Hand-over after the visit: a hobby brand that sells online to builders of small model aircraft, cars and robots.

They want a digital micro servo of the 9 g class with metal gears, 200,000 a year. Their returns come from stripped teeth, burnt-out servos on jammed linkages and leads torn in unplugging. Faulty units are replaced whole.

**Performance at 6 V**
- Stall torque 0.137 N m; 60° in 0.09 s; no more than 4.2 W.
- Steady load 0.3 kg on a 15 mm arm.
- Travel 180°, commanded by pulses of 1 to 2 ms. It must also run on 4.8 V.
- Free play at the output no more than 1.5°.

**Abuse**
- A thumb pressing an arm on: 50 N straight down.
- The arm held still at full command for a minute, with no lasting harm.
- A 20 N tug on the lead.
- Dry, fair-weather use. No water rating is wanted.

**What it must fit**
- It goes up into a plate from below, through a cut-out of 23.4 x 12.4 mm, and is held by two 2 mm screws at 28 mm centres.
- Room: 36 mm long and 14 mm wide under the plate, 21 mm deep below the plate's underside and 13.5 mm above it. The lead may leave at one end, below the plate.
- Their stock of arms fits a 4.8 mm spline with 40 teeth, with an M2 screw in the middle.
- The lead ends in a JR-type plug for three 0.64 mm square pins at 2.54 mm pitch.
- Whole servo with lead: under 15 g.

It ships in a padded envelope, so nothing may hang loose, and the servo must carry the brand's name where a buyer sees it.

On our side: we are a small-parts shop, used to moulded plastics and cut gears. Our finest hob is module 0.3, and we won't buy a finer one for this job.

## Design

**1. What the output has to do**

- Stall: 0.137 N m, which is 0.137 / 0.015 = 9.1 N on a 15 mm arm.
- Steady: 0.3 kg x 9.81 x 0.015 m = 0.044 N m, a third of stall. I rate it at 0.045.
- Speed: 60° in 0.09 s is 667°/s, or 111 rpm.
- Push: 50 N down the output, which must not pass through small gears.

The cut-out leaves a body of 23 x 12.2 mm. With 1 mm walls the inside is about 10 mm wide, and that limits every wheel.

**2. Motor and ratio**

A brushed iron-core motor of 10 x 8 x 12 mm fits upright. At 6 V it gives 1.2 mN m at stall, draws 0.7 A (4.2 W) and runs free at 30,000 rpm. Speed caps the ratio at 30,000 / 111 = 270. The start from rest lowers that: spinning up the rotor takes about 6 g mm² x 3,140 rad/s / 1.2 mN m = 0.016 s, and 60° in the other 0.074 s allows 222 at most, before drag. Torque wants it as high as possible.

Three meshes would need about 5.8 : 1 each. Even at module 0.2, a 9-tooth pinion then asks for a wheel of 52 x 0.2 = 10.4 mm, which is too wide. Four meshes fit:

| Mesh | Module | Teeth | Centres, mm |
|---|---|---|---|
| Motor to bottom gear | 0.2 | 11 : 46 | 5.7 |
| Bottom to centre gear | 0.3 | 8 : 32 | 6.0 |
| Centre to top gear | 0.3 | 9 : 31 | 6.0 |
| Top gear to output | 0.3 | 9 : 31 | 6.0 |

The ratio is 198 : 1. The controller gives at most 98% duty, which makes 0.98 x 1.2 mN m x 198 = 0.233 N m before friction, so the train must pass on 59%, or 88% a mesh. A first mesh of 9 : 48 would ask less of the train, but at 253 : 1 the 60° would take 0.10 s.

**3. Four meshes in a 23 mm case**

In a row, the centre distances alone add up to 23.7 mm, longer than the case. So the gears are stacked on two axes 6 mm apart: the bottom and top gears on a fixed 1 mm pin, the centre gear and the output on the other axis. The output rises into a round tower, and the last pinion into a small boss beside it.

**4. The first mesh is finer than our hob**

At module 0.3, 5.7 mm centres hold only 9 : 29. The ratio falls to 153, and the stall torque would then need 93% from every mesh. So this mesh stays at 0.2, and both its gears are bought in brass. The tooth force there is only 1.2 mN m / 1.1 mm = 1.1 N, which a wheel moulded in acetal would carry too, but that would leave one plastic wheel in a servo sold with metal gears. The price is 0.3 g and a dearer wheel.

**5. Teeth that carry the load**

At stall the last mesh carries 0.137 N m / 4.65 mm = 29.5 N. It is 3 mm wide, with 25° flanks, which are flatter than 20° ones. Contact pressure at the pitch point is √(10.8 N/mm x 57,700 MPa / (π x 0.44 mm)) = 670 MPa at stall, and 385 MPa at the rated load. The first is above what brass takes without bedding in, so it stays open: the output gear needs a harder alloy, unless stall trials show that its flanks bed in and then hold.

Stripping starts at the root: with a form factor of about 0.3, 29.5 N / (3 mm x 0.3 mm x 0.3) = 109 MPa at stall, against about 310 MPa at yield for half-hard C360. Knocks on the arm can pass stall; their load is still to be worked out.

The centre and top wheels and the output gear are brass C360. The three pinions are phosphor bronze, because they also serve as bearings on pin and shaft. Each pinion is shifted clear of undercut, and its wheel is shifted in by as much, which keeps the centres.

**6. Sensing the angle without adding play**

A potentiometer sits directly under the output. A loose flat on its shaft won't do: 0.02 mm at a radius of 0.6 mm is already 1.9°. So its knurled 1.2 mm end is pressed into the output gear. The centre gear idles on the same shaft, lower down.

The last mesh has 0.02 mm of backlash and the others 0.04. The teeth add up to 0.25 + 0.14 + 0.04 + 0.01 = 0.44° at the output. With the play in the journals I estimate 1.1°.

**7. Thumb, arm and end stops**

- **Push.** The shaft's tip stands on the floor of its hole in the output gear. The load goes down the shaft to a shoulder in the potentiometer, through its body and into two pillars of the bottom cover: 50 N / (2 x 1.1 x 1.4 mm) = 16 MPa on average. The pillars stand 1.3 mm beyond the output's axis, where the board is narrow, so their near edges take more, and the deck above must keep the body from tipping. The centre gear keeps 0.15 mm clear of the output gear. With the servo mounted, the load returns through four case screws to the 2.2 mm tabs. The one nearer the output takes 50 N x 19.4 / 28 = 35 N, and 35 N x 2.5 mm / 9.8 mm³ = 9 MPa.
- **Pull.** A shoulder meets the output bush after 0.1 mm, before the potentiometer's 0.15 mm is used up.
- **Side load.** A sintered bronze bush of 5 x 6.5 x 2 mm carries about 32 N from arm and teeth, or 3.2 MPa. Bare ABS would wear here.
- **Stops.** A lug on the output wheel meets two ribs in the tower at ±95°, outside the commanded ±90°. The contact is about 2.6 mm², so 13 MPa at stall.

**8. A case in three pieces**

Motor and potentiometer go in from below, gears from above. A middle case with a deck between them holds the motor, the pin and the potentiometer in one moulding. A two-piece case would need a separate gear plate, and one more fit between the axes.

All three pieces are ABS with 0.5° of draft. Four 1 x 20 mm thread-forming screws run from the cover into the top case, with 4.65 mm beyond the joint.

**9. Board, lead and jammed linkages**

The 18 x 9.6 mm FR4 board lies in the cover. Motor tags and potentiometer legs are soldered straight into it, so the lead's three cores are the only loose wires inside. The lead leaves through a notch 0.15 mm lower than the lead is thick, where two staggered ridges bite its insulation. A tug then reaches the case before the solder.

The controller's program, still to be written, limits the target to 90° each way. After 2 s of drive without movement it cuts the duty to a third: 0.23 A, about 0.5 W in the motor.

It also keeps the servo within 4.2 W. The duty never passes 98%, so the motor takes 0.98² x 4.2 W = 4.0 W at stall and leaves 0.2 W for the board. Reversed at speed under full duty, the motor would draw up to twice its stall power. So the controller reverses it at half duty until it has stopped, which draws 0.5 x 1.5 x 4.2 W = 3.2 W at most and costs a little response.

**10. Making**

- Top case, middle case, bottom cover: injection moulded. At 200,000 a year the moulds are justified.
- Centre and top wheels, three pinions: turned, reamed, hobbed.
- Output gear: turned, knurled, tapped, reamed, hobbed, then milled round the lug.
- Label: die cut from PET.
- Board: etched, placed, reflowed.
- Bought: motor, motor pinion, bottom wheel, potentiometer, bush, pin, screws, lead, plug, twist tie.

**11. Assembly**

1. Press wheels onto pinions, and the bush into the top case.
2. Press the motor pinion on, with the tail of the shaft on an anvil.
3. Push motor and potentiometer into the middle case from below and glue them.
4. Press in the pin; grease and stack the bottom, centre and top gears.
5. Centre the potentiometer, stand its shaft's tail on an anvil and press the output gear on. The body's pivot is made for 50 N, less than the pressing takes.
6. Lower the top case over spline and pin.
7. Solder the board on from below and lay the lead in its notch.
8. Fit the cover and drive the four screws.
9. Test, also for play. Label, then coil and tie the lead for the envelope.

The pressed output gear traps the centre gear, so the train isn't meant to be serviced. That suits whole-unit replacement.

**12. Check against the brief**

| Target | Verdict |
|---|---|
| Stall 0.137 N m | To be tested; needs 59% from the train, or 88% a mesh |
| 60° in 0.09 s | To be tested; 0.98 x 30,000 / 198 = 148 rpm free, which makes 0.068 s at full speed, plus 0.016 s to spin up the rotor: 0.084 s. Drag may take 9% of the speed |
| 4.2 W | To be tested, once the controller's program is written; 0.98² x 4.2 W = 4.0 W in the motor at stall, with 0.2 W left for the board, and 0.5 x 1.5 x 4.2 W = 3.2 W at most on reversal |
| 0.3 kg at 15 mm | 385 MPa on the teeth; wear to be tested |
| 180°, 1 to 2 ms | Travel met, 190° between stops; control to be tested |
| Running on 4.8 V | To be tested; after a 2 s hold, a third of the duty gives 0.8 x 0.4 mN m x 198 x 59% = 0.037 N m, too little to lift the steady 0.044 N m, so the controller's program must briefly restore full duty on a new command |
| Play 1.5° | To be tested; estimate 1.1° with true centres. Each seat may lie 0.05 mm off, and axes 0.1 mm too far apart add 2 x 0.1 mm x tan 25° / 4.65 mm = 1.1°, which makes about 2.2° in all, over the limit. The 0.4° in hand allows only 0.035 mm, so the moulds must be corrected to hold the centres that close; the final test also rejects servos over 1.5° |
| 50 N push | To be tested; 16 MPa on the pillars on average, more at their near edges, where the peak is still to be worked out and may ask for longer pillars, and the potentiometer's pivot is made for just 50 N |
| One minute stalled | To be tested; the controller's program is still to be written |
| 20 N on the lead | To be tested |
| Metal gears | Met in all eight, in brass and phosphor bronze |
| Cut-out, screws, plug | Met; the body has only 0.07 mm a side in the cut-out's length, where the tabs blend into the end walls |
| Spline | Met in diameter, teeth and the M2 thread, 4 mm deep; the fit of their arms on a knurled spline is to be tested |
| Room | Met: 32.5 long, 12.3 wide over the label, 18.2 below and 11.9 above |
| Under 15 g | To be weighed, with lead and solder; 13.2 g of pieces, which rests on estimates for the bought parts, and 1.2 g for three cores of 215 mm make 14.4 g without the tie. That leaves 0.6 g for chips and solder |
| Brand's name in view | Missed so far; a side label gives it a place, but its print is still to be drawn, from the brand's artwork |
| Nothing loose in the envelope | Missed; the lead is coiled and tied, but the coil isn't tied to the case. A longer tie must go round both. Its path is still to be worked out, with the coil's place against the case, since both lie flat and leave no room for a tie beneath them |
| Dry use | Met, without seals |

Weak spots:
- The moulded seats may scatter by 0.1 mm. I expect 1 to 3% of servos to run tight in the last mesh; the final test must find them by their current, and the core pins that form the seats must be corrected after the first shots to make them fewer.
- Across the case's width the motor's pocket has no play at the rim, and its draft makes it about 0.08 mm a side too narrow for the can near the deck. It must be widened there by 0.18 mm a side, the play it has at the can's flats, before the moulds are cut.
- There is no fuse and no seal.

In the model that follows the label is blank and the longer tie is missing. I hold back the release until the controller's program is written and the first servos have shown their torque and speed and settled the other loads, play and wear left open above; the label's print and the longer tie need only be ready for the first servos we pack.

design.py (build123d, millimetres) builds the pieces and their assembly, and ends with product, the parts list, where each made piece names the folder of its shop programs. Its other words: bodies: what moves as one, the first standing still; joins: how the copies of a body hold; joints: a tree, each at 0 in the pose drawn; stops: copies that meet at the end of a range; couples: gears, screws, belts and cables; cables: drawn only; order: each copy with the way it comes from, and how far; show: about six seconds of the product at work; in_place: wound, tied or threaded where it sits; yearly: how many are made in a year; spec: the ratings, loads, sizes and flows of such a product; drives: what moves each axis; tools: tool points with their payload; tolerances: datums, sizes and fits that matter, by piece. Part 1 of 2:

FILE: design.py
"""9 g class digital micro servo with metal gears: three moulded case pieces, four spur meshes, motor, potentiometer and board."""
from collections import namedtuple
from math import acos, cos, pi, radians, sin, tan

from build123d import *

# Case; heights count from the underside of the bottom cover
CASE_L, CASE_W, CASE_R = 23, 12.2, 0.9  # at the rims; the draft takes the width down to between 12 and 12.1
DRAFT = 0.5
WALL = 1
LOWER_SEAM, UPPER_SEAM, SHOULDER, TOWER_TOP = 5.8, 16, 22.9, 27.3
EDGE_R, SEAM_EDGE = 0.2, 0.08
OUTPUT_X = 5.4
SCREW_X, SCREW_Y = 9.95, 4.55
SCREW_SPOTS = [(sx * SCREW_X, sy * SCREW_Y) for sx in (-1, 1) for sy in (-1, 1)]
POST_SPOTS = SCREW_SPOTS[2:]  # beside the motor the screws run in open grooves
POST_R, ROOM_R, SCREW_CLEAR = 1.55, 0.4, 1.3  # corner posts, inside corners, and the screws' way at the lower seam
LIP_H, LIP_PLAY, LIP_DRAFT = 0.6, 0.05, 3  # lips that locate the case pieces
LEAD_IN, FLOOR_R = 0.2, 0.25  # chamfer at the mouths of seats, and the radius round floors and roofs

# Top case
TAB_SPAN, TAB_T, TAB_R, TAB_BLEND = 32.5, 2.2, 0.9, 0.15
MOUNT_PITCH, MOUNT_D, MOUNT_SLOT = 28, 2.3, 1.2  # micro servo mounting: two 2 mm screws at 28 centres
NOSE_CHAMFER, SHOULDER_R = 0.9, 0.1
TOWER_D, BOSS_D, TOWER_EDGE_R, TOWER_BLEND = 11.8, 6, 0.35, 0.15
PIP_D, PIP_H = 2.5, 0.25
RECESS_X, RECESS_L, RECESS_W, RECESS_DEPTH, RECESS_R = -6.9, 6.4, 10.4, 0.25, 0.4
DIMPLE_D, DIMPLE_DEPTH, NUB_D = 2.5, 0.2, 0.9
SPLINE_HOLE = 5.1
GEAR_ROOF, TOWER_ROOF, BUSH_STOP = 21.5, 24.8, 26.7
TOWER_BORE, BOSS_BORE, BORE_BLEND = 10.1, 4, 0.5
WHEEL_ROOM_D = 10.4  # shallow scallops beside the wheels thin the wall to 0.9
STOP_RIB_R, STOP_RIB_H, STOP_RIB_END = 3.3, 1.9, 145  # two ribs on the tower's roof and wall, from the lug's end positions to this angle
PILOT_D, PILOT_DEPTH, PILOT_POST_R = 0.8, 5.2, 1.35  # for 1 mm thread-forming screws

# Middle case
DECK_T, PARTITION_T, PARTITION_H = 1.2, 1.2, 6
CEILING = UPPER_SEAM - DECK_T
DECK_LIP_T, DECK_LIP_L, DECK_LIP_PITCH, DECK_LIP_END = 0.95, 4.2, 12, 5.6
MIDDLE_WALL, POCKET_PLAY = 1.2, 0.18
PIN_BOSS_D, PIN_BOSS_H, PIN_BOSS_DROP = 2.8, 0.1, 1.2
POT_RIB_T, POT_RIB_W, POT_RIB_H, POT_RIB_PITCH = 1, 1.2, 3, 3.6
SEAT_PLAY, SIDE_PLAY = 0.05, 0.1  # in the seats that centre motor and potentiometer, and beside their bodies
LEAD_PINCH = 0.15  # the notch is so much lower than the lead is thick
LEAD_BITE, COVER_BITE_X, CASE_BITE_X = 0.2, 10.75, 11.2  # two staggered ridges across the notch bite into the lead's insulation

# Bottom cover
RELIEF_R, RELIEF_H, RELIEF_DRAFT = 1.15, 0.65, 15
TONGUE_L, TONGUE_T = 15, 0.45
LEDGE_R, LEDGE_PLAY = 2.6, 0.05
PILLAR_X, PILLAR_L, PILLAR_Y, PILLAR_W = 5.9, 1.6, 3, 1.8  # two pillars carry the potentiometer, and through it a push on the spline

# Case screw: thread-forming pan head 1 x 20, cross recess PH000
SCREW_D, SCREW_L, SCREW_THREAD_L, SCREW_PITCH = 1, 20, 6, 0.35
SCREW_HEAD_D, SCREW_HEAD_H = 1.8, 0.6
CROSS_L, CROSS_W, CROSS_DEPTH = 1.2, 0.3, 0.4

# Gear train, 198 : 1: each pinion is shifted out clear of undercut and has its tips turned down to a land; its wheel is shifted in by as much
Gear = namedtuple("Gear", "module teeth pressure_angle shift backlash topping")
FINE_MODULE, MODULE = 0.2, 0.3  # the finest hob is 0.3, so both gears of the first mesh are bought
FAST_BACKLASH, OUTPUT_BACKLASH = 0.04, 0.02  # the three fast meshes take up the scatter of the moulded seats; the last one sets the output's play
SEAT_ZONE = 0.1  # diameter of the zone that holds the axis of each seat in deck and roof
FIRST_PINION, FIRST_WHEEL = Gear(FINE_MODULE, 11, 20, 0.5, 0, 0.02), Gear(FINE_MODULE, 46, 20, -0.5, FAST_BACKLASH, 0)
SECOND_PINION, SECOND_WHEEL = Gear(MODULE, 8, 20, 0.55, 0, 0.05), Gear(MODULE, 32, 20, -0.55, FAST_BACKLASH, 0)
PINION, WHEEL = Gear(MODULE, 9, 25, 0.3, 0, 0.01), Gear(MODULE, 31, 25, -0.3, OUTPUT_BACKLASH, 0.03)  # the two slow meshes, with flatter flanks for their load
THIRD_WHEEL = WHEEL._replace(backlash=FAST_BACKLASH)
PIN_X = OUTPUT_X - MODULE * (PINION.teeth + WHEEL.teeth) / 2
MOTOR_X = PIN_X - FINE_MODULE * (FIRST_PINION.teeth + FIRST_WHEEL.teeth) / 2
RUN_PLAY = 0.015  # every journal of the train is f7 in an H7 bore, which keeps the output's backlash under 1.5 degrees
PIN_Z, PIN_D, PIN_L, PIN_END_PLAY = 14.6, 1, 12, 0.25  # the gear pin, pressed into two blind holes
PRESS, PIN_PRESS = 0.03, 0.01  # interference of a wheel on its pinion, and of the gear pin or between the ridges of a knurl
PIN_SEAT = PIN_D - RUN_PLAY - PIN_PRESS
END_PLAY, FLOAT = 0.05, 0.1  # between two gears on one axis, and over the upper one
GEAR_CHAMFER = 0.1

# Compound gears, a wheel on a bronze pinion that is its own bearing: underside of the wheel, its width and bore, the pinion's width and bore
Stage = namedtuple("Stage", "wheel pinion z wheel_w seat pinion_w bore")
HUB_PROUD = 0.15  # the pinion's spigot stands out under its wheel as a thrust face
BOTTOM = Stage(FIRST_WHEEL, SECOND_PINION, 16.25, 0.8, 1.9, 1.05, PIN_D)
CENTRE = Stage(SECOND_WHEEL, PINION, 17.25, 0.8, 2.05, 1.5, 1.4)
TOP = Stage(THIRD_WHEEL, PINION, 18.3, 1.2, 2, 5.2, PIN_D)
MOTOR_PINION_Z, MOTOR_PINION_W = 15.9, 2
KNURL_RIDGES, KNURL_PROUD, KNURL_L = 6, 0.04, 1.6  # on the shafts of motor and potentiometer; the ridges bite into the bores
TAIL_PROUD = 0.2  # both shafts stand out at the back of their units, where an anvil takes the force that presses their gear on

# Output gear, and its sintered bush
OUTPUT_Z, OUTPUT_W = 19.7, 3
BUSH_D, BUSH_BORE, BUSH_L, BUSH_PRESS = 6.5, 5, 2, 0.04
JOURNAL_D, THRUST_D = BUSH_BORE - RUN_PLAY, 5.7  # in the bush, and the shoulder that takes a pull on the spline
THRUST_Z = BUSH_STOP - BUSH_L - FLOAT
NECK_D, NECK_L, NECK_CHAMFER = 4, 1.1, 0.15  # run-out under the spline, down to the bush
SPLINE_TOP, SPLINE_L, SPLINE_D, SPLINE_CHAMFER = 30.1, 2.4, 4.8, 0.4  # micro servo spline, 4.8 mm, 40 teeth
SPLINE_TEETH, SPLINE_DEPTH = 40, 0.17  # cut by a straight knurl, which runs out in the neck
ARM_THREAD, ARM_PITCH, ARM_SINK = 2, 0.4, 2.4  # M2 for the arm's screw
ARM_THREAD_L, ARM_DRILL_L = 4, 5.4
SOCKET_D, SOCKET_L = 1.2, 2.1  # reamed H7; the potentiometer's knurled shaft is pressed in
SOCKET_PILOT, SOCKET_DEPTH = 1.1, 2.6  # the shaft's tip stands on the pilot's flat floor
LUG_ANGLE, LUG_CORNER_R = 25, 1  # the stop lug: a sector of three teeth, left standing over the wheel up to the shoulder
TRAVEL = 95  # to each stop; the controller uses 90

# Motor: iron-core brushed, flat can 10 x 8 x 12
MOTOR_D, MOTOR_FLATS, MOTOR_L, MOTOR_CAP_L, CAN_T = 10, 8, 12, 1.4, 0.4
MOTOR_BOSS_D, MOTOR_BOSS_H, MOTOR_TAIL_D, MOTOR_TAIL_H, MOTOR_SHAFT_D = 4, 1, 3, 0.6, 1
MAGNET_BORE, MAGNET_W, MAGNET_L = 6.6, 6, 7
CORE_D, CORE_L, CORE_Z, CORE_SLOT_W, CORE_SLOT_DEPTH, WINDING_L = 6.2, 6, 4, 0.9, 0.6, 7.4
COMMUTATOR_D, COMMUTATOR_L = 1.8, 1.8
TAG_Y, TAG_W, TAG_T, TAG_L = 3.2, 0.9, 0.2, 1.4
MOTOR_Z = CEILING - MOTOR_L

# Potentiometer: 5 k carbon track, 220 degrees; its hardened shaft stands with a shoulder on the body's floor, and its legs on the board
POT_L, POT_W, POT_H, POT_CORNER = 9, 8.4, 3.6, 2.2
POT_BUSH_D, POT_BUSH_H, POT_BORE, POT_END_D = 3.5, 1.2, 1.8, 0.9
POT_ROTOR_D, POT_ROTOR_T, POT_ROOM_D = 6.4, 1.2, 6.8
POT_LIFT = 0.15  # more than the output floats, so that a pull on the spline ends at the bush
LEG_X, LEG_Y, LEG_PITCH = 2.9, -3.2, 1.6
LEG_W, LEG_T, LEG_ROOT, LEG_TIP_W, LEG_TIP_L = 1.2, 0.3, 0.8, 0.5, 1.3
POT_Z = CEILING - POT_H

# Control board, narrower at the lead's end, where it passes between the cover's pillars
BOARD_L, BOARD_W, BOARD_T, BOARD_CORNER, BOARD_R, BOARD_PLAY = 18, 9.6, 0.8, 1.85, 0.5, 0.2
BOARD_STEP_X, BOARD_END_W = PILLAR_X - BOARD_PLAY, 2 * (PILLAR_Y - BOARD_PLAY)
BOARD_Z = MOTOR_Z - BOARD_T
TAIL_HOLE, TAG_HOLE, LEAD_HOLE, LEG_HOLE = 3.2, 1.1, 0.8, 0.8
LEAD_PAD_X, LEAD_PAD_PITCH = 6.6, 1.6
TAG_PADS = [(MOTOR_X, k * TAG_Y) for k in (1, -1)]
LEAD_PADS = [(LEAD_PAD_X, k * LEAD_PAD_PITCH) for k in (-1, 0, 1)]
LEG_PADS = [(LEG_X + k * LEG_PITCH, LEG_Y) for k in (-1, 0, 1)]

# Label, blank
LABEL_L, LABEL_W, LABEL_T, LABEL_R, LABEL_X = 20.5, 10, 0.1, 0.3, 0.2

# Lead, and its plug: JR type, three contacts at 2.54 for 0.64 square pins
CORE_WIRE_D = 1.1
PLUG_L, PLUG_W, PLUG_T, PLUG_KEY, PLUG_PITCH = 14, 7.9, 2.7, 0.6, 2.54
SHROUD_L, SHROUD_W, SHROUD_T, SHROUD_RIM, SHROUD_DEPTH = 5.2, 8.1, 3.5, 0.35, 1.5
CELL, PLUG_MOUTH, PLUG_NOSE = 1.7, 1, 0.8
WINDOW_X, WINDOW_L, LATCH_L, LATCH_W = 8.3, 5.4, 3.2, 1.1
CONTACT_L, CONTACT_BOX_L, CONTACT_W, CONTACT_T = 11, 4.8, 1.6, 0.2
PLUG_AT, PLUG_LEAN = (8.7, -24.3, 4.5), 20
# The middle core from the case to the coil, as x, y, z and the ribbon's lean from upright
LEAD_OUT = [(12.4, 0, 5.8, 85), (15.4, -1.1, 4.9, 55), (16.5, -4, 4.1, 25), (15.9, -7, 3.8, 10), (14.3, -9.8, 3.6, 0), (11.6, -12.4, 3.3, 0), (8.9, -13.5, 3.1, 0),
            (6.2, -14.4, 2.9, 0), (4.2, -16.1, 2.7, 0), (3.9, -18.1, 2.7, 0)]
# The coil's outer turn; the second turn lies inside it, and the last stretch passes the tie to the plug
COIL = [(5.8, -19.5, 2.7), (10.6, -18.7, 2.4), (16.4, -16.9, 2.1), (21.8, -15.9, 1.9), (26.1, -16.5, 1.8), (28.2, -19.2, 1.7), (27.7, -22.6, 1.7), (25.8, -25.5, 1.7),
        (23, -27.4, 1.7), (19.4, -28.3, 1.7), (15.2, -28.2, 1.8), (10.6, -27.3, 2.1), (5.4, -25.2, 2.7), (0.4, -23.5, 2.3), (-5.4, -23.1, 1.7), (-8.6, -22.2, 1.7),
        (-10.1, -19.6, 1.7), (-8.6, -16.9, 1.7), (-5, -16.3, 1.7), (0.2, -18.2, 2.1)]
LEAD_END = (4.8, -22.3, 3.7, 12)

# Twist tie: two turns round the coil, a twist and two tails
TIE_W, TIE_T = 1.9, 0.7
TIE_AT, TIE_TURN, TIE_LOOP_W, TIE_LOOP_H, TIE_LOOP_R = (5.3, -22.4, 3.5), -12, 8, 7, 3
KNOT_AT, KNOT_TILT, KNOT_D = (-0.9, -3.3, 2.3), (20, 75, 0), 2.9
TIE_TAILS = [((-0.8, -3.9, 1.3), (-9.5, -1.6, 2)), ((-1.4, -3.4, 2.9), (-5.5, -6, -0.8))]

UP, DOWN = [0, 0, 1], [0, 0, -1]
ON_BASE = (Align.CENTER, Align.CENTER, Align.MIN)
HANGING = (Align.CENTER, Align.CENTER, Align.MAX)
SLOPE = tan(radians(DRAFT))


def level(z, x=0):
    return Plane(origin=(x, 0, z))


def edges_at(shape, z):
    """The edges that lie level at height z."""
    return shape.edges().filter_by(lambda e: abs(e.bounding_box().min.Z - z) + abs(e.bounding_box().max.Z - z) < 0.001)


def tip_d(gear):
    return gear.module * (gear.teeth + 2 + 2 * gear.shift) - 2 * gear.topping


def root_d(gear):
    return gear.module * (gear.teeth - 2.5 + 2 * gear.shift)


def tooth_outline(gear):
    """Involute teeth, the first on +X; each flank is an arc through three points of the involute."""
    alpha, pitch_r = radians(gear.pressure_angle), gear.module * gear.teeth / 2
    base_r, root_r, tip_r = pitch_r * cos(alpha), root_d(gear) / 2, tip_d(gear) / 2
    thickness = gear.module * (pi / 2 + 2 * gear.shift * tan(alpha)) - gear.backlash
    foot_r = base_r if base_r > root_r + 0.01 else root_r

    def flank(r, tooth, side):
        roll = acos(min(base_r / r, 1))
        angle = 2 * pi * tooth / gear.teeth + side * (thickness / (2 * pitch_r) + tan(alpha) - alpha - tan(roll) + roll)
        return r * cos(angle), r * sin(angle)

    with BuildSketch() as outline:
        with BuildLine():
            for k in range(gear.teeth):
                for side in (-1, 1):
                    ThreePointArc(*(flank(r, k, side) for r in (foot_r, (foot_r + tip_r) / 2, tip_r)))
                    if foot_r > root_r:
                        Line(flank(root_r, k, side), flank(foot_r, k, side))
                RadiusArc(flank(tip_r, k, -1), flank(tip_r, k, 1), -tip_r)
                RadiusArc(flank(root_r, k, 1), flank(root_r, k + 1, -1), -root_r)
        make_face()
    return outline.sketch


def room_outline(posts, post_r=POST_R, wall=WALL):
    """The inside of a case piece at its rim, between its corner posts."""
    with BuildSketch() as outline:
        Rectangle(CASE_L - 2 * wall, CASE_W - 2 * wall)
        with Locations(*posts):
            Circle(post_r, mode=Mode.SUBTRACT)
        fillet(outline.vertices(), ROOM_R)
    return outline.sketch


def twin_outline(tower_d, boss_d, blend=BORE_BLEND):
    """The tower round the output and the boss round the gear pin, blended."""
    tower, boss, apart = Vector(OUTPUT_X, 0), Vector(PIN_X, 0), OUTPUT_X - PIN_X
    to_tower, to_boss = tower_d / 2 + blend, boss_d / 2 + blend
    along = (apart**2 + to_boss**2 - to_tower**2) / (2 * apart)
    blends = [boss + Vector(along, side * (to_boss**2 - along**2) ** 0.5) for side in (1, -1)]
    on_tower = [c + (tower - c).normalized() * blend for c in blends]
    on_boss = [c + (boss - c).normalized() * blend for c in blends]
    with BuildSketch() as outline:
        with BuildLine():
            ThreePointArc(on_tower[1], tower + Vector(tower_d / 2, 0), on_tower[0])
            RadiusArc(on_tower[0], on_boss[0], blend)
            ThreePointArc(on_boss[0], boss - Vector(boss_d / 2, 0), on_boss[1])
            RadiusArc(on_boss[1], on_tower[1], blend)
        make_face()
    return outline.sketch


def screw_ways():
    with BuildSketch() as outline:
        with Locations(*SCREW_SPOTS):
            Circle(SCREW_CLEAR / 2)
    return outline.sketch


def lead_notch():
    """The lead's way through the end wall, half in the cover and half in the middle case, which pinch it."""
    with BuildSketch(Plane.YZ.offset(CASE_L / 2).shift_origin((CASE_L / 2, 0, LOWER_SEAM))) as outline:
        RectangleRounded(3 * CORE_WIRE_D + 0.1, CORE_WIRE_D - LEAD_PINCH, ROOM_R)
    return outline.sketch


def lead_ridge(x, side):
    """A round ridge across the notch: side is 1 on its roof and -1 on its floor."""
    with BuildPart() as ridge:
        with Locations((x, 0, LOWER_SEAM + side * (CORE_WIRE_D - LEAD_PINCH) / 2)):
            Cylinder(LEAD_BITE, 3 * CORE_WIRE_D + ROOM_R, rotation=(90, 0, 0))
    return ridge.part


def polar(radius, angle):
    return radius * cos(radians(angle)), radius * sin(radians(angle))


def sector(start, end):
    """A wedge about the origin between two angles, which reaches past the tower."""
    with BuildSketch() as outline:
        Polygon((0, 0), polar(TOWER_D, start), polar(TOWER_D, end), align=None)
    return outline.sketch


def lug_outline():
    """The output gear's shoulder with the stop lug on +X, and the round corners that the cutter leaves between them."""
    with BuildSketch() as outline:
        Circle(THRUST_D / 2)
        add(sector(-LUG_ANGLE / 2, LUG_ANGLE / 2))
        fillet(outline.vertices().filter_by_position(Axis.X, 0, THRUST_D / 2 - 0.01), LUG_CORNER_R)
    return outline.sketch


def drafted(outline, z, height, angle=DRAFT):
    """The outline drawn from level z through height, up or down, narrowing as it goes."""
    solids = []
    for face in outline.faces():
        with BuildPart() as prism:
            extrude(face, amount=height, dir=(0, 0, 1))
            draft(prism.faces().filter_by(Plane.XY, reverse=True), Plane.XY, angle if height > 0 else -angle)
        solids.append(prism.solid().moved(Location((0, 0, z))))
    return solids


def room(outline, z, height):
    """A drafted hollow from its rim at level z, rounded where it ends."""
    with BuildPart() as hollow:
        add(drafted(outline, z, height))
        fillet(edges_at(hollow, z + height), FLOOR_R)
    return hollow.part


def seat(d, depth):
    """A flat-bottomed hole down from z = 0, with a lead-in."""
    with BuildPart() as hole:
        Cylinder(d / 2, depth, align=HANGING)
        Cone(d / 2, d / 2 + LEAD_IN, 1.5 * LEAD_IN, align=HANGING)
    return hole.part


def case_outline(length=CASE_L, corner=CASE_R):
    with BuildSketch() as outline:
        RectangleRounded(length, CASE_W, corner)
    return outline.sketch


def make_top_case():
    height = SHOULDER - UPPER_SEAM
    with BuildPart() as tabs:
        add(drafted(case_outline(TAB_SPAN, TAB_R), UPPER_SEAM, TAB_T))
        with BuildSketch() as slots:
            with GridLocations(MOUNT_PITCH, 0, 2, 1):
                Circle(MOUNT_D / 2)
            with GridLocations(TAB_SPAN, 0, 2, 1):
                Rectangle(TAB_SPAN - MOUNT_PITCH, MOUNT_SLOT)
        fillet(edges_at(tabs, UPPER_SEAM + TAB_T), SHOULDER_R)
        add(drafted(slots.sketch, UPPER_SEAM, TAB_T, -DRAFT), mode=Mode.SUBTRACT)
    with BuildPart() as blends:
        # where the tabs leave the end walls
        add(drafted(case_outline(), UPPER_SEAM, TAB_T + WALL))
        with Locations((0, 0, UPPER_SEAM + TAB_T)):
            Box(CASE_L + WALL, CASE_W + WALL, WALL, align=HANGING)
        fillet(edges_at(blends, UPPER_SEAM + TAB_T).filter_by_position(Axis.X, -CASE_L / 2, CASE_L / 2).filter_by_position(Axis.Y, -CASE_W / 2, CASE_W / 2), TAB_BLEND)
        Box(TAB_SPAN, CASE_W - 2 * (SHOULDER_R + TAB_BLEND), 2 * SHOULDER, mode=Mode.INTERSECT)
    with BuildPart() as case:
        add(drafted(case_outline(), UPPER_SEAM, height))
        fillet(edges_at(case, SHOULDER), SHOULDER_R)
        with BuildSketch(Plane.XZ):
            with Locations((-CASE_L / 2 + SLOPE * height, SHOULDER)):
                RegularPolygon(NOSE_CHAMFER, 4)
        extrude(amount=CASE_W, both=True, mode=Mode.SUBTRACT)
        add(tabs)
        add(blends)
        # tower, boss and pip
        add(drafted(twin_outline(TOWER_D, BOSS_D, TOWER_BLEND), SHOULDER, TOWER_TOP - SHOULDER))
        fillet(edges_at(case, TOWER_TOP), TOWER_EDGE_R)
        with Locations((PIN_X, 0, TOWER_TOP)):
            Cylinder(PIP_D / 2, PIP_H, align=ON_BASE)
        fillet(edges_at(case, TOWER_TOP + PIP_H), EDGE_R)
        # label recess with its dimple
        with BuildSketch(level(SHOULDER, RECESS_X)):
            RectangleRounded(RECESS_L, RECESS_W, RECESS_R)
        extrude(amount=-RECESS_DEPTH, mode=Mode.SUBTRACT)
        with BuildSketch(level(SHOULDER - RECESS_DEPTH, RECESS_X)):
            Circle(DIMPLE_D / 2)
            Circle(NUB_D / 2, mode=Mode.SUBTRACT)
        extrude(amount=-DIMPLE_DEPTH, mode=Mode.SUBTRACT)
        # gear room with its scallops, and the room in tower and boss
        add(room(room_outline(SCREW_SPOTS, PILOT_POST_R), UPPER_SEAM, GEAR_ROOF - UPPER_SEAM), mode=Mode.SUBTRACT)
        with BuildSketch(mode=Mode.PRIVATE) as scallops:
            with Locations((PIN_X, 0), (OUTPUT_X, 0)):
                Circle(WHEEL_ROOM_D / 2)
        add(drafted(scallops.sketch, UPPER_SEAM, GEAR_ROOF - 3 * FLOOR_R - UPPER_SEAM), mode=Mode.SUBTRACT)
        add(room(twin_outline(TOWER_BORE, BOSS_BORE), GEAR_ROOF - 2 * FLOOR_R, TOWER_ROOF - GEAR_ROOF + 2 * FLOOR_R), mode=Mode.SUBTRACT)
        # spline hole, seats of the bush and the gear pin, and screw pilots
        with Locations((OUTPUT_X, 0)):
            Hole(SPLINE_HOLE / 2)
        fillet(edges_at(case, TOWER_TOP).filter_by(lambda e: abs(e.length - pi * SPLINE_HOLE) < 0.01), EDGE_R)
        for x, d, end in ((OUTPUT_X, BUSH_D - BUSH_PRESS, BUSH_STOP), (PIN_X, PIN_SEAT, PIN_Z + PIN_L + PIN_END_PLAY)):
            with Locations(Location((x, 0, TOWER_ROOF), (180, 0, 0))):
                add(seat(d, end - TOWER_ROOF), mode=Mode.SUBTRACT)
        with Locations(*[Location((x, y, UPPER_SEAM), (180, 0, 0)) for x, y in SCREW_SPOTS]):
            add(seat(PILOT_D, PILOT_DEPTH), mode=Mode.SUBTRACT)
        # stop ribs, whose faces have the shape of the lug's flanks
        with BuildSketch(level(TOWER_ROOF - STOP_RIB_H, OUTPUT_X)):
            add([sector(TRAVEL, STOP_RIB_END), sector(-STOP_RIB_END, -TRAVEL)])
            Circle((TOWER_D + TOWER_BORE) / 4, mode=Mode.INTERSECT)
            Circle(STOP_RIB_R, mode=Mode.SUBTRACT)
            for end in (-TRAVEL, TRAVEL):
                add(lug_outline(), rotation=end, mode=Mode.SUBTRACT)
        extrude(amount=STOP_RIB_H + 2 * LEAD_IN)
    return case.part


def make_middle_case():
    with BuildPart() as case:
        add(drafted(case_outline(), LOWER_SEAM, UPPER_SEAM - LOWER_SEAM))
        chamfer(edges_at(case, UPPER_SEAM), SEAM_EDGE)
        add(room(room_outline(POST_SPOTS, POST_R, MIDDLE_WALL), LOWER_SEAM, CEILING - LOWER_SEAM), mode=Mode.SUBTRACT)
        with BuildSketch(level(0, MOTOR_X)) as pocket:
            add(can_outline(-POCKET_PLAY))
            fillet(pocket.vertices(), 2 * ROOM_R)
        add(room(pocket.sketch, LOWER_SEAM, CEILING - LOWER_SEAM), mode=Mode.SUBTRACT)
        # partition beside the motor, ribs that key the potentiometer, and the boss under the gear pin
        with BuildSketch(level(0, MOTOR_X + MOTOR_FLATS / 2 + SIDE_PLAY + PARTITION_T / 2)) as partition:
            Rectangle(PARTITION_T, CASE_W - WALL)
        add(drafted(partition.sketch, CEILING, -PARTITION_H))
        with BuildSketch(level(0, OUTPUT_X)) as ribs:
            with GridLocations(POT_RIB_PITCH, POT_W + 2 * SIDE_PLAY + POT_RIB_W, 2, 2):
                Rectangle(POT_RIB_T, POT_RIB_W)
        add(drafted(ribs.sketch, CEILING, -POT_RIB_H))
        with Locations((PIN_X, 0, CEILING)):
            Cylinder(PIN_BOSS_D / 2, PIN_BOSS_DROP, align=HANGING)
        # on the deck: lips for the top case, and the boss that the bottom gear runs on
        with BuildSketch() as lips:
            with GridLocations(DECK_LIP_PITCH, CASE_W - 2 * (WALL + LIP_PLAY) - DECK_LIP_T, 2, 2):
                Rectangle(DECK_LIP_L, DECK_LIP_T)
            with GridLocations(CASE_L - 2 * (WALL + LIP_PLAY) - DECK_LIP_T, 0, 2, 1):
                Rectangle(DECK_LIP_T, DECK_LIP_END)
        add(drafted(lips.sketch, UPPER_SEAM, LIP_H, LIP_DRAFT))
        with Locations((PIN_X, 0, UPPER_SEAM)):
            Cylinder(PIN_BOSS_D / 2, PIN_BOSS_H, align=ON_BASE)
        with Locations((PIN_X, 0, UPPER_SEAM + PIN_BOSS_H)):
            add(seat(PIN_SEAT, UPPER_SEAM + PIN_BOSS_H - PIN_Z), mode=Mode.SUBTRACT)
        # seats that centre motor and potentiometer
        for x, d in ((MOTOR_X, MOTOR_BOSS_D), (OUTPUT_X, POT_BUSH_D)):
            with Locations(Location((x, 0, CEILING), (180, 0, 0))):
                add(seat(d + SEAT_PLAY, DECK_T), mode=Mode.SUBTRACT)
        # in the lower rim: recesses for the cover's tongues, and the lead's notch
        with BuildSketch() as recess:
            Rectangle(TONGUE_L + 2 * LIP_PLAY, CASE_W - 2 * (WALL - TONGUE_T - LIP_PLAY))
        add(drafted(recess.sketch, LOWER_SEAM, LIP_H + 2 * LIP_PLAY, LIP_DRAFT), mode=Mode.SUBTRACT)
        extrude(lead_notch(), amount=2 * WALL, both=True, mode=Mode.SUBTRACT)
        add(lead_ridge(CASE_BITE_X, 1))
        add(drafted(screw_ways(), LOWER_SEAM, UPPER_SEAM - LOWER_SEAM), mode=Mode.SUBTRACT)
    return case.part


def make_bottom_cover():
    with BuildPart() as inside:
        add(room(room_outline(POST_SPOTS), LOWER_SEAM, WALL - LOWER_SEAM))
        # ledges under the board's corners
        with BuildSketch(level(WALL)):
            with Locations(*SCREW_SPOTS):
                Circle(LEDGE_R)
        extrude(amount=BOARD_Z - LEDGE_PLAY - WALL, mode=Mode.SUBTRACT)
    with BuildPart() as cover:
        add(drafted(case_outline(), LOWER_SEAM, -LOWER_SEAM))
        fillet(edges_at(cover, 0), EDGE_R)
        chamfer(edges_at(cover, LOWER_SEAM), SEAM_EDGE)
        add(inside, mode=Mode.SUBTRACT)
        # pillars under the potentiometer, tied to the side walls up to the rim
        for width, top in ((PILLAR_W, POT_Z), ((CASE_W - WALL) / 2 - PILLAR_Y, LOWER_SEAM)):
            with BuildSketch() as pillars:
                with Locations((PILLAR_X + PILLAR_L / 2, 0)):
                    with GridLocations(0, 2 * PILLAR_Y + width, 1, 2):
                        RectangleRounded(PILLAR_L, width, EDGE_R)
            add(drafted(pillars.sketch, WALL, top - WALL))
        with BuildSketch() as tongues:
            with GridLocations(0, CASE_W - 2 * WALL + TONGUE_T, 1, 2):
                Rectangle(TONGUE_L, TONGUE_T)
        add(drafted(tongues.sketch, LOWER_SEAM, LIP_H, LIP_DRAFT))
        # corner reliefs for the screw heads
        with BuildSketch() as reliefs:
            with GridLocations(2 * (SCREW_X + RELIEF_R), 2 * (SCREW_Y + RELIEF_R), 2, 2):
                RectangleRounded(4 * RELIEF_R, 4 * RELIEF_R, RELIEF_R)
        add(drafted(reliefs.sketch, 0, RELIEF_H, RELIEF_DRAFT), mode=Mode.SUBTRACT)
        extrude(lead_notch(), amount=2 * WALL, both=True, mode=Mode.SUBTRACT)
        add(lead_ridge(COVER_BITE_X, -1))
        add(drafted(screw_ways(), LOWER_SEAM, -LOWER_SEAM), mode=Mode.SUBTRACT)
    return cover.part


def make_case_screw():
    with BuildPart() as screw:
        Cylinder(SCREW_HEAD_D / 2, SCREW_HEAD_H, align=ON_BASE)
        fillet(edges_at(screw, SCREW_HEAD_H), 0.6 * SCREW_HEAD_H)
        with BuildSketch(level(SCREW_HEAD_H)):
            Rectangle(CROSS_L, CROSS_W)
            Rectangle(CROSS_W, CROSS_L)
        extrude(amount=-CROSS_DEPTH, mode=Mode.SUBTRACT)
        Cylinder(SCREW_D / 2, SCREW_L, align=HANGING)
        chamfer(edges_at(screw, -SCREW_L), SCREW_PITCH / 2)
    return screw.part


def wheel(stage):
    """The wheel of a compound gear, its underside on z = 0."""
    with BuildPart() as gear:
        extrude(tooth_outline(stage.wheel), amount=stage.wheel_w)
        with Locations((0, 0, stage.wheel_w)):
            CounterSinkHole(stage.seat / 2, stage.seat / 2 + GEAR_CHAMFER, counter_sink_angle=90)
    return gear.part


def pinion(stage):
    """The pinion of a compound gear: a spigot for the wheel, whose underside lies at z = 0, and teeth above it."""
    with BuildPart() as gear:
        with Locations((0, 0, -HUB_PROUD)):
            Cylinder((stage.seat + PRESS) / 2, HUB_PROUD + stage.wheel_w + stage.pinion_w, align=ON_BASE)
        chamfer(edges_at(gear, -HUB_PROUD), GEAR_CHAMFER)
        extrude(level(stage.wheel_w) * tooth_outline(stage.pinion), amount=stage.pinion_w)
        Hole(stage.bore / 2)
    return gear.part


def make_bottom_wheel():
    return wheel(BOTTOM)


def make_centre_wheel():
    return wheel(CENTRE)


def make_top_wheel():
    return wheel(TOP)


def make_bottom_pinion():
    return pinion(BOTTOM)


def make_centre_pinion():
    return pinion(CENTRE)


def make_top_pinion():
    return pinion(TOP)


def make_motor_pinion():
    with BuildPart() as gear:
        extrude(tooth_outline(FIRST_PINION), amount=MOTOR_PINION_W)
        with Locations(Location((0, 0, 0), (180, 0, 0))):
            CounterSinkHole(MOTOR_SHAFT_D / 2, MOTOR_SHAFT_D / 2 + GEAR_CHAMFER, counter_sink_angle=90)
    return gear.part


def make_output_gear():
    top = SPLINE_TOP - OUTPUT_Z
    neck = top - SPLINE_L - NECK_L
    with BuildPart() as gear:
        # spline, chamfered for the arm
        with Locations((0, 0, top)):
            Cylinder(SPLINE_D / 2, SPLINE_L, align=HANGING)
        chamfer(edges_at(gear, top), SPLINE_CHAMFER)
        chamfer(edges_at(gear, top - SPLINE_L), NECK_CHAMFER)
        with BuildSketch():
            with PolarLocations(SPLINE_D / 2, SPLINE_TEETH, start_angle=180 / SPLINE_TEETH):
                RegularPolygon(SPLINE_DEPTH, 4)
        extrude(amount=top, mode=Mode.SUBTRACT)
        # journal and neck
        Cylinder(JOURNAL_D / 2, neck, align=ON_BASE)
        chamfer(edges_at(gear, neck), GEAR_CHAMFER)
        Cylinder(NECK_D / 2, top - SPLINE_L, align=ON_BASE)
        # wheel, and over it the shoulder with the stop lug
        extrude(tooth_outline(WHEEL), amount=OUTPUT_W)
        with BuildSketch():
            add(tooth_outline(WHEEL))
            add(lug_outline(), mode=Mode.INTERSECT)
        extrude(amount=THRUST_Z - OUTPUT_Z)
        # thread for the arm, and the socket for the potentiometer's shaft
        with Locations((0, 0, top)):
            CounterSinkHole(ARM_THREAD / 2, ARM_SINK / 2, ARM_THREAD_L, counter_sink_angle=90)
            Hole((ARM_THREAD - ARM_PITCH) / 2, ARM_DRILL_L)
        with Locations(Location((0, 0, 0), (180, 0, 0))):
            CounterSinkHole(SOCKET_D / 2, SOCKET_D / 2 + GEAR_CHAMFER, SOCKET_L, counter_sink_angle=90)
            Hole(SOCKET_PILOT / 2, SOCKET_DEPTH)
    return gear.part


def make_output_bush():
    with BuildPart() as bush:
        Cylinder(BUSH_D / 2, BUSH_L, align=ON_BASE)
        Hole(BUSH_BORE / 2)
        chamfer(bush.edges().filter_by(GeomType.CIRCLE), GEAR_CHAMFER)
    return bush.part


def make_gear_pin():
    with BuildPart() as pin:
        Cylinder((PIN_D - RUN_PLAY) / 2, PIN_L, align=ON_BASE)
        chamfer(pin.edges().filter_by(GeomType.CIRCLE), GEAR_CHAMFER)
    return pin.part


def knurl(d, z):
    """The press seat on a thin shaft, with its straight ridges, from level z up."""
    with BuildPart() as ridges:
        with BuildSketch(level(z)):
            Circle((d + PIN_PRESS) / 2)
            with PolarLocations(d / 2 - KNURL_PROUD, KNURL_RIDGES):
                RegularPolygon(2 * KNURL_PROUD, 4)
        extrude(amount=KNURL_L)
    return ridges.part


def can_outline(inset=0):
    with BuildSketch() as outline:
        Circle(MOTOR_D / 2 - inset)
        Rectangle(MOTOR_FLATS - 2 * inset, MOTOR_D, mode=Mode.INTERSECT)
    return outline.sketch


def make_motor_can():
    with BuildPart() as can:
        extrude(level(MOTOR_CAP_L) * can_outline(), amount=MOTOR_L - MOTOR_CAP_L)
        fillet(edges_at(can, MOTOR_L), CAN_T)
        extrude(level(MOTOR_CAP_L) * can_outline(CAN_T), amount=MOTOR_L - MOTOR_CAP_L - CAN_T, mode=Mode.SUBTRACT)
        with Locations((0, 0, MOTOR_L)):
            Cylinder(MOTOR_BOSS_D / 2, MOTOR_BOSS_H, align=ON_BASE)
        Hole((MOTOR_SHAFT_D + END_PLAY) / 2)
    return can.part


def make_motor_magnet():
    with BuildPart() as magnet:
        with BuildSketch(level(CORE_Z + (CORE_L - MAGNET_L) / 2)):
            Circle(MOTOR_D / 2 - CAN_T)
            Circle(MAGNET_BORE / 2, mode=Mode.SUBTRACT)
            Rectangle(MAGNET_W, MOTOR_D, align=(Align.CENTER, Align.MIN), mode=Mode.INTERSECT)
        extrude(amount=MAGNET_L)
    return magnet.part


def make_motor_cap():
    with BuildPart() as cap:
        extrude(can_outline(), amount=MOTOR_CAP_L)
        Cylinder(MOTOR_TAIL_D / 2, MOTOR_TAIL_H, align=HANGING)
        Hole((MOTOR_SHAFT_D + END_PLAY) / 2)
        with GridLocations(0, 2 * TAG_Y, 1, 2):
            Box(TAG_W, TAG_T, 2 * MOTOR_CAP_L, mode=Mode.SUBTRACT)
    return cap.part


def make_motor_tag():
    with BuildPart() as tag:
        with Locations((0, TAG_Y, -TAG_L)):
            Box(TAG_W, TAG_T, TAG_L + MOTOR_CAP_L + COMMUTATOR_L / 2, align=ON_BASE)
    return tag.part


def make_motor_rotor():
    with BuildPart() as rotor:
        # three poles, with their windings on them
        with BuildSketch(level(CORE_Z)):
            Circle(CORE_D / 2)
            with PolarLocations(CORE_D / 2, 3):
                Rectangle(2 * CORE_SLOT_DEPTH, CORE_SLOT_W, mode=Mode.SUBTRACT)
        extrude(amount=CORE_L)
        with Locations((0, 0, CORE_Z + CORE_L / 2)):
            with PolarLocations(CORE_D / 4, 3, start_angle=60):
                Box(CORE_D / 4, CORE_D / 2.5, WINDING_L)
        with Locations((0, 0, MOTOR_CAP_L + END_PLAY)):
            Cylinder(COMMUTATOR_D / 2, COMMUTATOR_L, align=ON_BASE)
        with Locations((0, 0, MOTOR_L - CAN_T - END_PLAY)):
            Cylinder(COMMUTATOR_D / 2, MOTOR_L - CORE_Z - CORE_L, align=HANGING)
        with Locations((0, 0, -MOTOR_TAIL_H - TAIL_PROUD)):
            Cylinder(MOTOR_SHAFT_D / 2, MOTOR_PINION_Z + MOTOR_PINION_W - MOTOR_Z + MOTOR_TAIL_H + TAIL_PROUD, align=ON_BASE)
        add(knurl(MOTOR_SHAFT_D, MOTOR_PINION_Z + (MOTOR_PINION_W - KNURL_L) / 2 - MOTOR_Z))
    return rotor.part


def make_potentiometer_body():
    with BuildPart() as pot:
        with BuildSketch() as outline:
            Rectangle(POT_L, POT_W)
            chamfer(outline.vertices().group_by(Axis.X)[-1], POT_CORNER)
        extrude(amount=POT_H)
        with Locations((0, 0, POT_H)):
            Cylinder(POT_BUSH_D / 2, POT_BUSH_H, align=ON_BASE)
        with Locations((0, 0, POT_H / 2)):
            Cylinder(POT_ROOM_D / 2, POT_ROTOR_T + 2 * POT_LIFT, mode=Mode.SUBTRACT)
            Cylinder(POT_BORE / 2, POT_H, align=ON_BASE, mode=Mode.SUBTRACT)
        Hole((POT_END_D + END_PLAY) / 2)
        with Locations(*[(x - OUTPUT_X, y) for x, y in LEG_PADS]):
            Box(LEG_T, LEG_W, LEG_ROOT, align=ON_BASE, mode=Mode.SUBTRACT)
    return pot.part


def make_potentiometer_leg():
    """Its shoulders stand on the board at z = 0, and its pointed tip passes through."""
    with BuildPart() as leg:
        Box(LEG_T, LEG_TIP_W, LEG_TIP_L, align=HANGING)
        chamfer(edges_at(leg, -LEG_TIP_L).filter_by(Axis.X), LEG_T / 2)
        Box(LEG_T, LEG_W, POT_Z + LEG_ROOT - MOTOR_Z, align=ON_BASE)
    return leg.part


def make_potentiometer_shaft():
    """From its tail up: the pivot's shoulder, the wiper's rotor, the journal, on whose end the centre gear stands, that gear's axle, the knurl and the tip."""
    pivot, socket = (POT_H - POT_ROTOR_T) / 2 - POT_LIFT, OUTPUT_Z - POT_Z
    with BuildPart() as shaft:
        with Locations((0, 0, POT_H / 2)):
            Cylinder(POT_ROTOR_D / 2, POT_ROTOR_T)
        with Locations((0, 0, pivot)):
            Cylinder((POT_BORE - RUN_PLAY) / 2, CENTRE.z - HUB_PROUD - POT_Z - pivot, align=ON_BASE)
            Cylinder((CENTRE.bore - RUN_PLAY) / 2, socket - FLOAT - pivot, align=ON_BASE)
            Cylinder(SOCKET_D / 2, socket + SOCKET_L - FLOAT - pivot, align=ON_BASE)
        with Locations((0, 0, -TAIL_PROUD)):
            Cylinder(POT_END_D / 2, TAIL_PROUD + socket + SOCKET_DEPTH, align=ON_BASE)
        chamfer(edges_at(shaft, socket + SOCKET_DEPTH), GEAR_CHAMFER)
        add(knurl(SOCKET_D, socket + (SOCKET_L - KNURL_L) / 2))
    return shaft.part


def board_outline():
    with BuildSketch() as outline:
        with Locations((-BOARD_L / 2, 0)):
            Rectangle(BOARD_L / 2 + BOARD_STEP_X, BOARD_W, align=(Align.MIN, Align.CENTER))
        Rectangle(BOARD_L, BOARD_END_W)
        fillet(outline.vertices().filter_by_position(Axis.X, 0, BOARD_L), BOARD_R)
        chamfer(outline.vertices().group_by(Axis.X)[0], BOARD_CORNER)
    return outline.sketch


def make_control_board():
    with BuildPart() as board:
        extrude(board_outline(), amount=BOARD_T)
        with Locations((MOTOR_X, 0)):
            Hole(TAIL_HOLE / 2)
        for pads, d in ((TAG_PADS, TAG_HOLE), (LEG_PADS, LEG_HOLE), (LEAD_PADS, LEAD_HOLE)):
            with Locations(*pads):
                Hole(d / 2)
    return board.part


def make_label():
    with BuildPart() as label:
        with BuildSketch():
            RectangleRounded(LABEL_L, LABEL_W, LABEL_R)
        extrude(amount=LABEL_T)
    return label.part


def make_plug_housing():
    """Along +X from the wire end; the contacts stand in a row along Z, and the latches face +Y."""
    with BuildPart() as plug:
        with BuildSketch(Plane.YZ) as nose:
            Rectangle(PLUG_T, PLUG_W)
            chamfer(nose.vertices().group_by(Axis.X)[0], PLUG_KEY)
        extrude(amount=PLUG_L)
        # the rear flares out to a thin rim round the cores
        mouth = Plane.YZ.shift_origin((0, (PLUG_T - SHROUD_T) / 2, 0))
        with BuildSketch(mouth):
            Rectangle(SHROUD_T, SHROUD_W)
        with BuildSketch(Plane.YZ.offset(SHROUD_L)):
            Rectangle(PLUG_T, PLUG_W)
        loft()
        with BuildSketch(mouth):
            Rectangle(SHROUD_T - 2 * SHROUD_RIM, SHROUD_W - 2 * SHROUD_RIM)
        extrude(amount=SHROUD_DEPTH, taper=4, mode=Mode.SUBTRACT)
        for size, length in ((CELL, PLUG_L - PLUG_NOSE), (PLUG_MOUTH, PLUG_L)):
            with BuildSketch(Plane.YZ):
                with GridLocations(0, PLUG_PITCH, 1, 3):
                    Rectangle(size, size)
            extrude(amount=length, mode=Mode.SUBTRACT)
        with BuildSketch(Plane.XZ):
            with GridLocations(0, PLUG_PITCH, 1, 3):
                with Locations((WINDOW_X, 0)):
                    Rectangle(WINDOW_L, CELL)
                with Locations((WINDOW_X - (WINDOW_L - LATCH_L) / 2, 0)):
                    Rectangle(LATCH_L, LATCH_W, mode=Mode.SUBTRACT)
        extrude(amount=-PLUG_T, mode=Mode.SUBTRACT)
        # each latch has a barb that drops behind its contact's box
        with Locations(*[(PLUG_L - PLUG_NOSE - CONTACT_BOX_L, CELL / 2, k * PLUG_PITCH) for k in (-1, 0, 1)]):
            Box(2 * CONTACT_T, 2 * CONTACT_T, LATCH_W, align=(Align.MAX, Align.MAX, Align.CENTER))
    return plug.part


def make_plug_contact():
    """Along -X from its mouth: the box that takes the pin, an open trough, and the crimp round the core."""
    with BuildPart() as contact:
        with BuildSketch(Plane.YZ):
            RectangleRounded(CONTACT_W, CONTACT_W, 2 * CONTACT_T)
            RectangleRounded(CONTACT_W - 2 * CONTACT_T, CONTACT_W - 2 * CONTACT_T, CONTACT_T, mode=Mode.SUBTRACT)
        extrude(amount=-CONTACT_L)
        with Locations((-CONTACT_BOX_L, 0, 0)):
            Box(CONTACT_L / 4, CONTACT_W, CONTACT_W, align=(Align.MAX, Align.MIN, Align.CENTER), mode=Mode.SUBTRACT)
    return contact.part

def make_twist_tie():
    """Round the X axis."""
    with BuildPart() as tie:
        for x in (-TIE_W / 2, TIE_W / 2):
            with BuildPart() as turn:
                with BuildSketch(Plane.YZ.offset(0.95 * x)):
                    RectangleRounded(TIE_LOOP_W, TIE_LOOP_H, TIE_LOOP_R)
                    offset(amount=-TIE_T, mode=Mode.SUBTRACT)
                extrude(amount=TIE_W / 2, both=True)
                fillet(turn.edges().filter_by(Axis.X, reverse=True), 0.4 * TIE_T)
        with BuildPart() as knot:
            with Locations(Location(KNOT_AT, KNOT_TILT)):
                Cylinder(KNOT_D / 2, TIE_W)
            fillet(knot.edges().filter_by(GeomType.CIRCLE), TIE_T / 2)
        for root, end in TIE_TAILS:
            way = Vector(end) - Vector(root)
            with BuildSketch(Plane(root, x_dir=way.cross(Vector(0, -1, 0.8)), z_dir=way)):
                SlotOverall(TIE_W, TIE_T)
            extrude(amount=way.length)
    return tie.part


PLUG_PLACE = Location(PLUG_AT, (PLUG_LEAN, 0, 0))


def cable(d, finish, points, held):
    """A cable through points on the case; held gives its direction at the points where a hole or terminal guides it."""
    ways = [Vector(held[i]) if i in held else (p - points[i - 1]).normalized() + (points[i + 1] - p).normalized() for i, p in enumerate(points)]
    return {"d": d, "finish": finish, "through": [["case", list(p), list(w.normalized())] for p, w in zip(points, ways)]}


def right_of(before, after):
    return (after - before).cross(Vector(0, 0, 1)).normalized()


def lead_core(k, finish):
    """One core of the lead, from its hole in the board to its contact: k is 1 for ground, 0 for supply and -1 for signal."""
    outer = [Vector(p) for p in COIL]
    inner = [here + right_of(before, after) * CORE_WIRE_D for before, here, after in zip([outer[-1], *outer], outer, [*outer[1:], outer[0]])]
    run = [*((Vector(p[:3]), p[3]) for p in LEAD_OUT), *((p, 0) for p in outer + inner), (Vector(LEAD_END[:3]), LEAD_END[3])]
    spine = [Vector(CASE_L / 2, 0, LOWER_SEAM), *(p for p, _ in run), Vector(PLUG_AT)]
    points = [Vector(*LEAD_PADS[1 - k], MOTOR_Z), *(Vector(x, -k * CORE_WIRE_D, LOWER_SEAM) for x in (CASE_L / 2 - MIDDLE_WALL, CASE_L / 2))]
    for before, (here, lean), after in zip(spine, run, spine[2:]):
        points.append(here + (Vector(0, 0, cos(radians(lean))) + right_of(before, after) * sin(radians(lean))) * k * CORE_WIRE_D)
    points += [(PLUG_PLACE * Pos(x, 0, k * PLUG_PITCH)).position for x in (0, PLUG_L - PLUG_NOSE - CONTACT_L + CONTACT_BOX_L / 2)]
    return cable(CORE_WIRE_D, finish, points, {0: (0.2, 0, 1)} | {i: (1, 0, 0) for i in (1, 2, len(points) - 2, len(points) - 1)})


if __name__ == "__main__":
    case_screw, magnet, tag, leg, contact = make_case_screw(), make_motor_magnet(), make_motor_tag(), make_potentiometer_leg(), make_plug_contact()
    motor, pot = Location((MOTOR_X, 0, MOTOR_Z)), Location((OUTPUT_X, 0, POT_Z))
    label_rise = (UPPER_SEAM - LOWER_SEAM) / 2
    assembly = Compound(children=[
        Location((0, 0, 0)) * make_middle_case(),  # Middle case-1
        Location((0, 0, 0)) * make_top_case(),  # Top case-1
        Location((0, 0, 0)) * make_bottom_cover(),  # Bottom cover-1
        *[Location((x, y, RELIEF_H), (180, 0, 0)) * case_screw for x, y in SCREW_SPOTS],  # Case screw
        Location((LABEL_X, -CASE_W / 2 + SLOPE * label_rise, LOWER_SEAM + label_rise), (90 - DRAFT, 0, 0)) * make_label(),  # Label-1
        motor * make_motor_can(),  # Motor can-1
        motor * make_motor_cap(),  # Motor cap-1
        *[motor * Rot(Z=a) * magnet for a in (0, 180)],  # Motor magnet
        *[motor * Rot(Z=a) * tag for a in (0, 180)],  # Motor tag
        motor * make_motor_rotor(),  # Motor rotor-1
        Location((MOTOR_X, 0, MOTOR_PINION_Z), 180) * make_motor_pinion(),  # Motor pinion-1
        Location((PIN_X, 0, PIN_Z)) * make_gear_pin(),  # Gear pin-1
        Location((PIN_X, 0, BOTTOM.z)) * make_bottom_wheel(),  # Bottom wheel-1
        Location((PIN_X, 0, BOTTOM.z)) * make_bottom_pinion(),  # Bottom pinion-1
        Location((OUTPUT_X, 0, CENTRE.z), 180 / SECOND_WHEEL.teeth) * make_centre_wheel(),  # Centre wheel-1
        Location((OUTPUT_X, 0, CENTRE.z), 180) * make_centre_pinion(),  # Centre pinion-1
        Location((PIN_X, 0, TOP.z), 180 / WHEEL.teeth) * make_top_wheel(),  # Top wheel-1
        Location((PIN_X, 0, TOP.z)) * make_top_pinion(),  # Top pinion-1
        Location((OUTPUT_X, 0, OUTPUT_Z)) * make_output_gear(),  # Output gear-1
        Location((OUTPUT_X, 0, BUSH_STOP - BUSH_L)) * make_output_bush(),  # Output bush-1
        pot * make_potentiometer_body(),  # Potentiometer body-1
        pot * make_potentiometer_shaft(),  # Potentiometer shaft-1
        *[Location((x, y, MOTOR_Z)) * leg for x, y in LEG_PADS],  # Potentiometer leg
        Location((0, 0, BOARD_Z)) * make_control_board(),  # Control board-1
        PLUG_PLACE * make_plug_housing(),  # Plug housing-1
        *[PLUG_PLACE * Pos(PLUG_L - PLUG_NOSE, 0, k * PLUG_PITCH) * contact for k in (1, 0, -1)],  # Plug contact
        Location(TIE_AT, TIE_TURN) * make_twist_tie(),  # Twist tie-1
    ])

MOTOR_NAME = "brushed iron-core DC motor 10 x 8 x 12, shaft 1 with a knurled end and an open tail, 6 V, 30000 rpm, stall 0.7 A and 1.2 mN m"
POT_NAME = "servo potentiometer 5k linear, carbon track, 220 degrees, hardened 1.4 f7 shaft with a knurled end and an open tail, on a thrust pivot for 50 N, three board legs"
PLUG_NAME = "JR servo plug, 3 crimp contacts, 2.54 mm pitch, 3 A"
MOTOR_PARTS = ["Motor can-1", "Motor cap-1", "Motor magnet-1", "Motor magnet-2", "Motor tag-1", "Motor tag-2", "Motor rotor-1"]
POT_LEGS = ["Potentiometer leg-1", "Potentiometer leg-2", "Potentiometer leg-3"]
# At 98% duty the motor gives 0.98 x 1.2 mN m x 198 = 0.233 N m less the train's friction, and 148 rpm less its drag.
STALL_TORQUE, RATED_TORQUE, SPEED = 0.137, 0.045, 667  # at 6 V: 1.4 kgf cm, a third of that, and 0.09 s for 60 degrees

product = {
    "name": "9 g digital micro servo with metal gears",
    "yearly": 200000,
    "pieces": {
        "Top case": {"folder": "top_case", "material": "ABS", "finish": "black plastic"},
        "Middle case": {"folder": "middle_case", "material": "ABS", "finish": "black plastic"},
        "Bottom cover": {"folder": "bottom_cover", "material": "ABS", "finish": "black plastic"},
        "Label": {"folder": "label", "material": "PET", "finish": "#2a282c plastic"},
        "Output gear": {"folder": "output_gear", "material": "brass C360", "finish": "brass",
                        "threads": [{"male": False, "d": ARM_THREAD, "pitch": ARM_PITCH, "from": [0, 0, SPLINE_TOP - OUTPUT_Z], "to": [0, 0, SPLINE_TOP - OUTPUT_Z - ARM_THREAD_L]}]},
        "Top wheel": {"folder": "top_wheel", "material": "brass C360", "finish": "brass"},
        "Centre wheel": {"folder": "centre_wheel", "material": "brass C360", "finish": "brass"},
        "Bottom wheel": {"bought": "spur wheel, module 0.2, 46 teeth, bore 1.9, 0.8 wide, cut to drawing", "material": "brass C360", "finish": "brass", "grams": 0.4},
        "Top pinion": {"folder": "top_pinion", "material": "phosphor bronze", "finish": "bronze"},
        "Centre pinion": {"folder": "centre_pinion", "material": "phosphor bronze", "finish": "bronze"},
        "Bottom pinion": {"folder": "bottom_pinion", "material": "phosphor bronze", "finish": "bronze"},
        "Control board": {"folder": "control_board", "material": "FR4", "finish": "green plastic"},
        "Motor pinion": {"bought": "motor pinion, module 0.2, 11 teeth, bore 1, 2 long", "material": "brass C360", "finish": "brass", "grams": 0.06},
        "Output bush": {"bought": "sintered bronze bush 5 x 6.5 x 2", "material": "sintered bronze SINT-A50, oil-soaked", "finish": "bronze", "grams": 0.18},
        "Gear pin": {"bought": "dowel pin 1 f7 x 12, hardened and ground", "material": "bearing steel 100Cr6", "finish": "steel", "grams": 0.07},
        "Case screw": {"bought": "thread-forming pan head screw 1 x 20, cross recess, nickel-plated", "material": "steel", "finish": "nickel", "grams": 0.13,
                       "threads": [{"male": True, "d": SCREW_D, "pitch": -SCREW_PITCH, "from": [0, 0, SCREW_THREAD_L - SCREW_L], "to": [0, 0, -SCREW_L]}]},
        "Motor can": {"bought": MOTOR_NAME, "material": "steel", "finish": "zinc steel", "grams": 1.15},
        "Motor cap": {"bought": MOTOR_NAME, "material": "PA6", "finish": "dark grey plastic", "grams": 0.12},
        "Motor magnet": {"bought": MOTOR_NAME, "material": "ferrite", "finish": "blackened steel", "grams": 0.3},
        "Motor tag": {"bought": MOTOR_NAME, "material": "phosphor bronze", "finish": "bronze", "grams": 0.006},
        "Motor rotor": {"bought": MOTOR_NAME, "material": "steel", "finish": "copper", "grams": 1.3},
        "Potentiometer body": {"bought": POT_NAME, "material": "PBT-GF30", "finish": "green plastic", "grams": 0.45},
        "Potentiometer shaft": {"bought": POT_NAME, "material": "stainless steel 420", "finish": "steel", "grams": 0.25},
        "Potentiometer leg": {"bought": POT_NAME, "material": "brass C260", "finish": "tin", "grams": 0.03},
        "Plug housing": {"bought": PLUG_NAME, "material": "PA6", "finish": "black plastic", "grams": 0.23},
        "Plug contact": {"bought": PLUG_NAME, "material": "phosphor bronze", "finish": "gold", "grams": 0.06},
        "Twist tie": {"bought": "twist tie 2 x 60, PVC on steel wire", "material": "PVC", "finish": "white plastic", "grams": 0.1},
    },
    # The seats in deck and roof set the gears' centres; the moulds' core pins are corrected after the first shots.
    "tolerances": {
        name: {"datums": [[0, (CASE_W - WALL) / 2, UPPER_SEAM], [PIN_X, 0, z], [OUTPUT_X, 0, z]], "features": [{"at": [x, 0, z], "position": SEAT_ZONE} for x in seats]}
        for name, z, seats in (("Middle case", UPPER_SEAM - DECK_T / 2, (MOTOR_X, PIN_X, OUTPUT_X)), ("Top case", BUSH_STOP - BUSH_L / 2, (PIN_X, OUTPUT_X)))
    },
    "bodies": {
        "case": ["Middle case-1"],
        "output": ["Output gear-1", "Potentiometer shaft-1"],
        "top gear": ["Top wheel-1", "Top pinion-1"],
        "centre gear": ["Centre wheel-1", "Centre pinion-1"],
        "bottom gear": ["Bottom wheel-1", "Bottom pinion-1"],
        "rotor": ["Motor rotor-1", "Motor pinion-1"],
    },
    # The pinions are pressed in on a mandrel that holds their bores to size, and a ball is pushed through each bore afterwards.
    # The motor's pinion and the output gear are pressed on with the tail of their shaft on an anvil, the output gear with the potentiometer centred.
    "joins": [
        ["Top wheel-1", "Top pinion-1", "press"], ["Centre wheel-1", "Centre pinion-1", "press"], ["Bottom wheel-1", "Bottom pinion-1", "press"],
        ["Motor pinion-1", "Motor rotor-1", "press"], ["Output gear-1", "Potentiometer shaft-1", "press"], ["Output bush-1", "Top case-1", "press"],
        ["Gear pin-1", "Middle case-1", "press"], ["Gear pin-1", "Top case-1", "press"],
        ["Motor can-1", "Middle case-1", "glue"], ["Potentiometer body-1", "Middle case-1", "glue"], ["Label-1", "Middle case-1", "glue"],
        *[["Control board-1", pin, "solder"] for pin in ["Motor tag-1", "Motor tag-2", *POT_LEGS]],
    ],
    "joints": [
        {"name": "output", "type": "hinge", "on": "case", "moves": "output", "at": [OUTPUT_X, 0, TOWER_ROOF], "axis": UP, "range": [-TRAVEL, TRAVEL]},
        {"name": "top gear", "type": "hinge", "on": "case", "moves": "top gear", "at": [PIN_X, 0, TOP.z], "axis": UP},
        {"name": "centre gear", "type": "hinge", "on": "case", "moves": "centre gear", "at": [OUTPUT_X, 0, CENTRE.z], "axis": UP},
        {"name": "bottom gear", "type": "hinge", "on": "case", "moves": "bottom gear", "at": [PIN_X, 0, BOTTOM.z], "axis": UP},
        {"name": "rotor", "type": "hinge", "on": "case", "moves": "rotor", "at": [MOTOR_X, 0, CEILING], "axis": UP},
    ],
    "stops": [{"joint": "output", "at": end, "between": ["Output gear-1", "Top case-1"]} for end in (-TRAVEL, TRAVEL)],
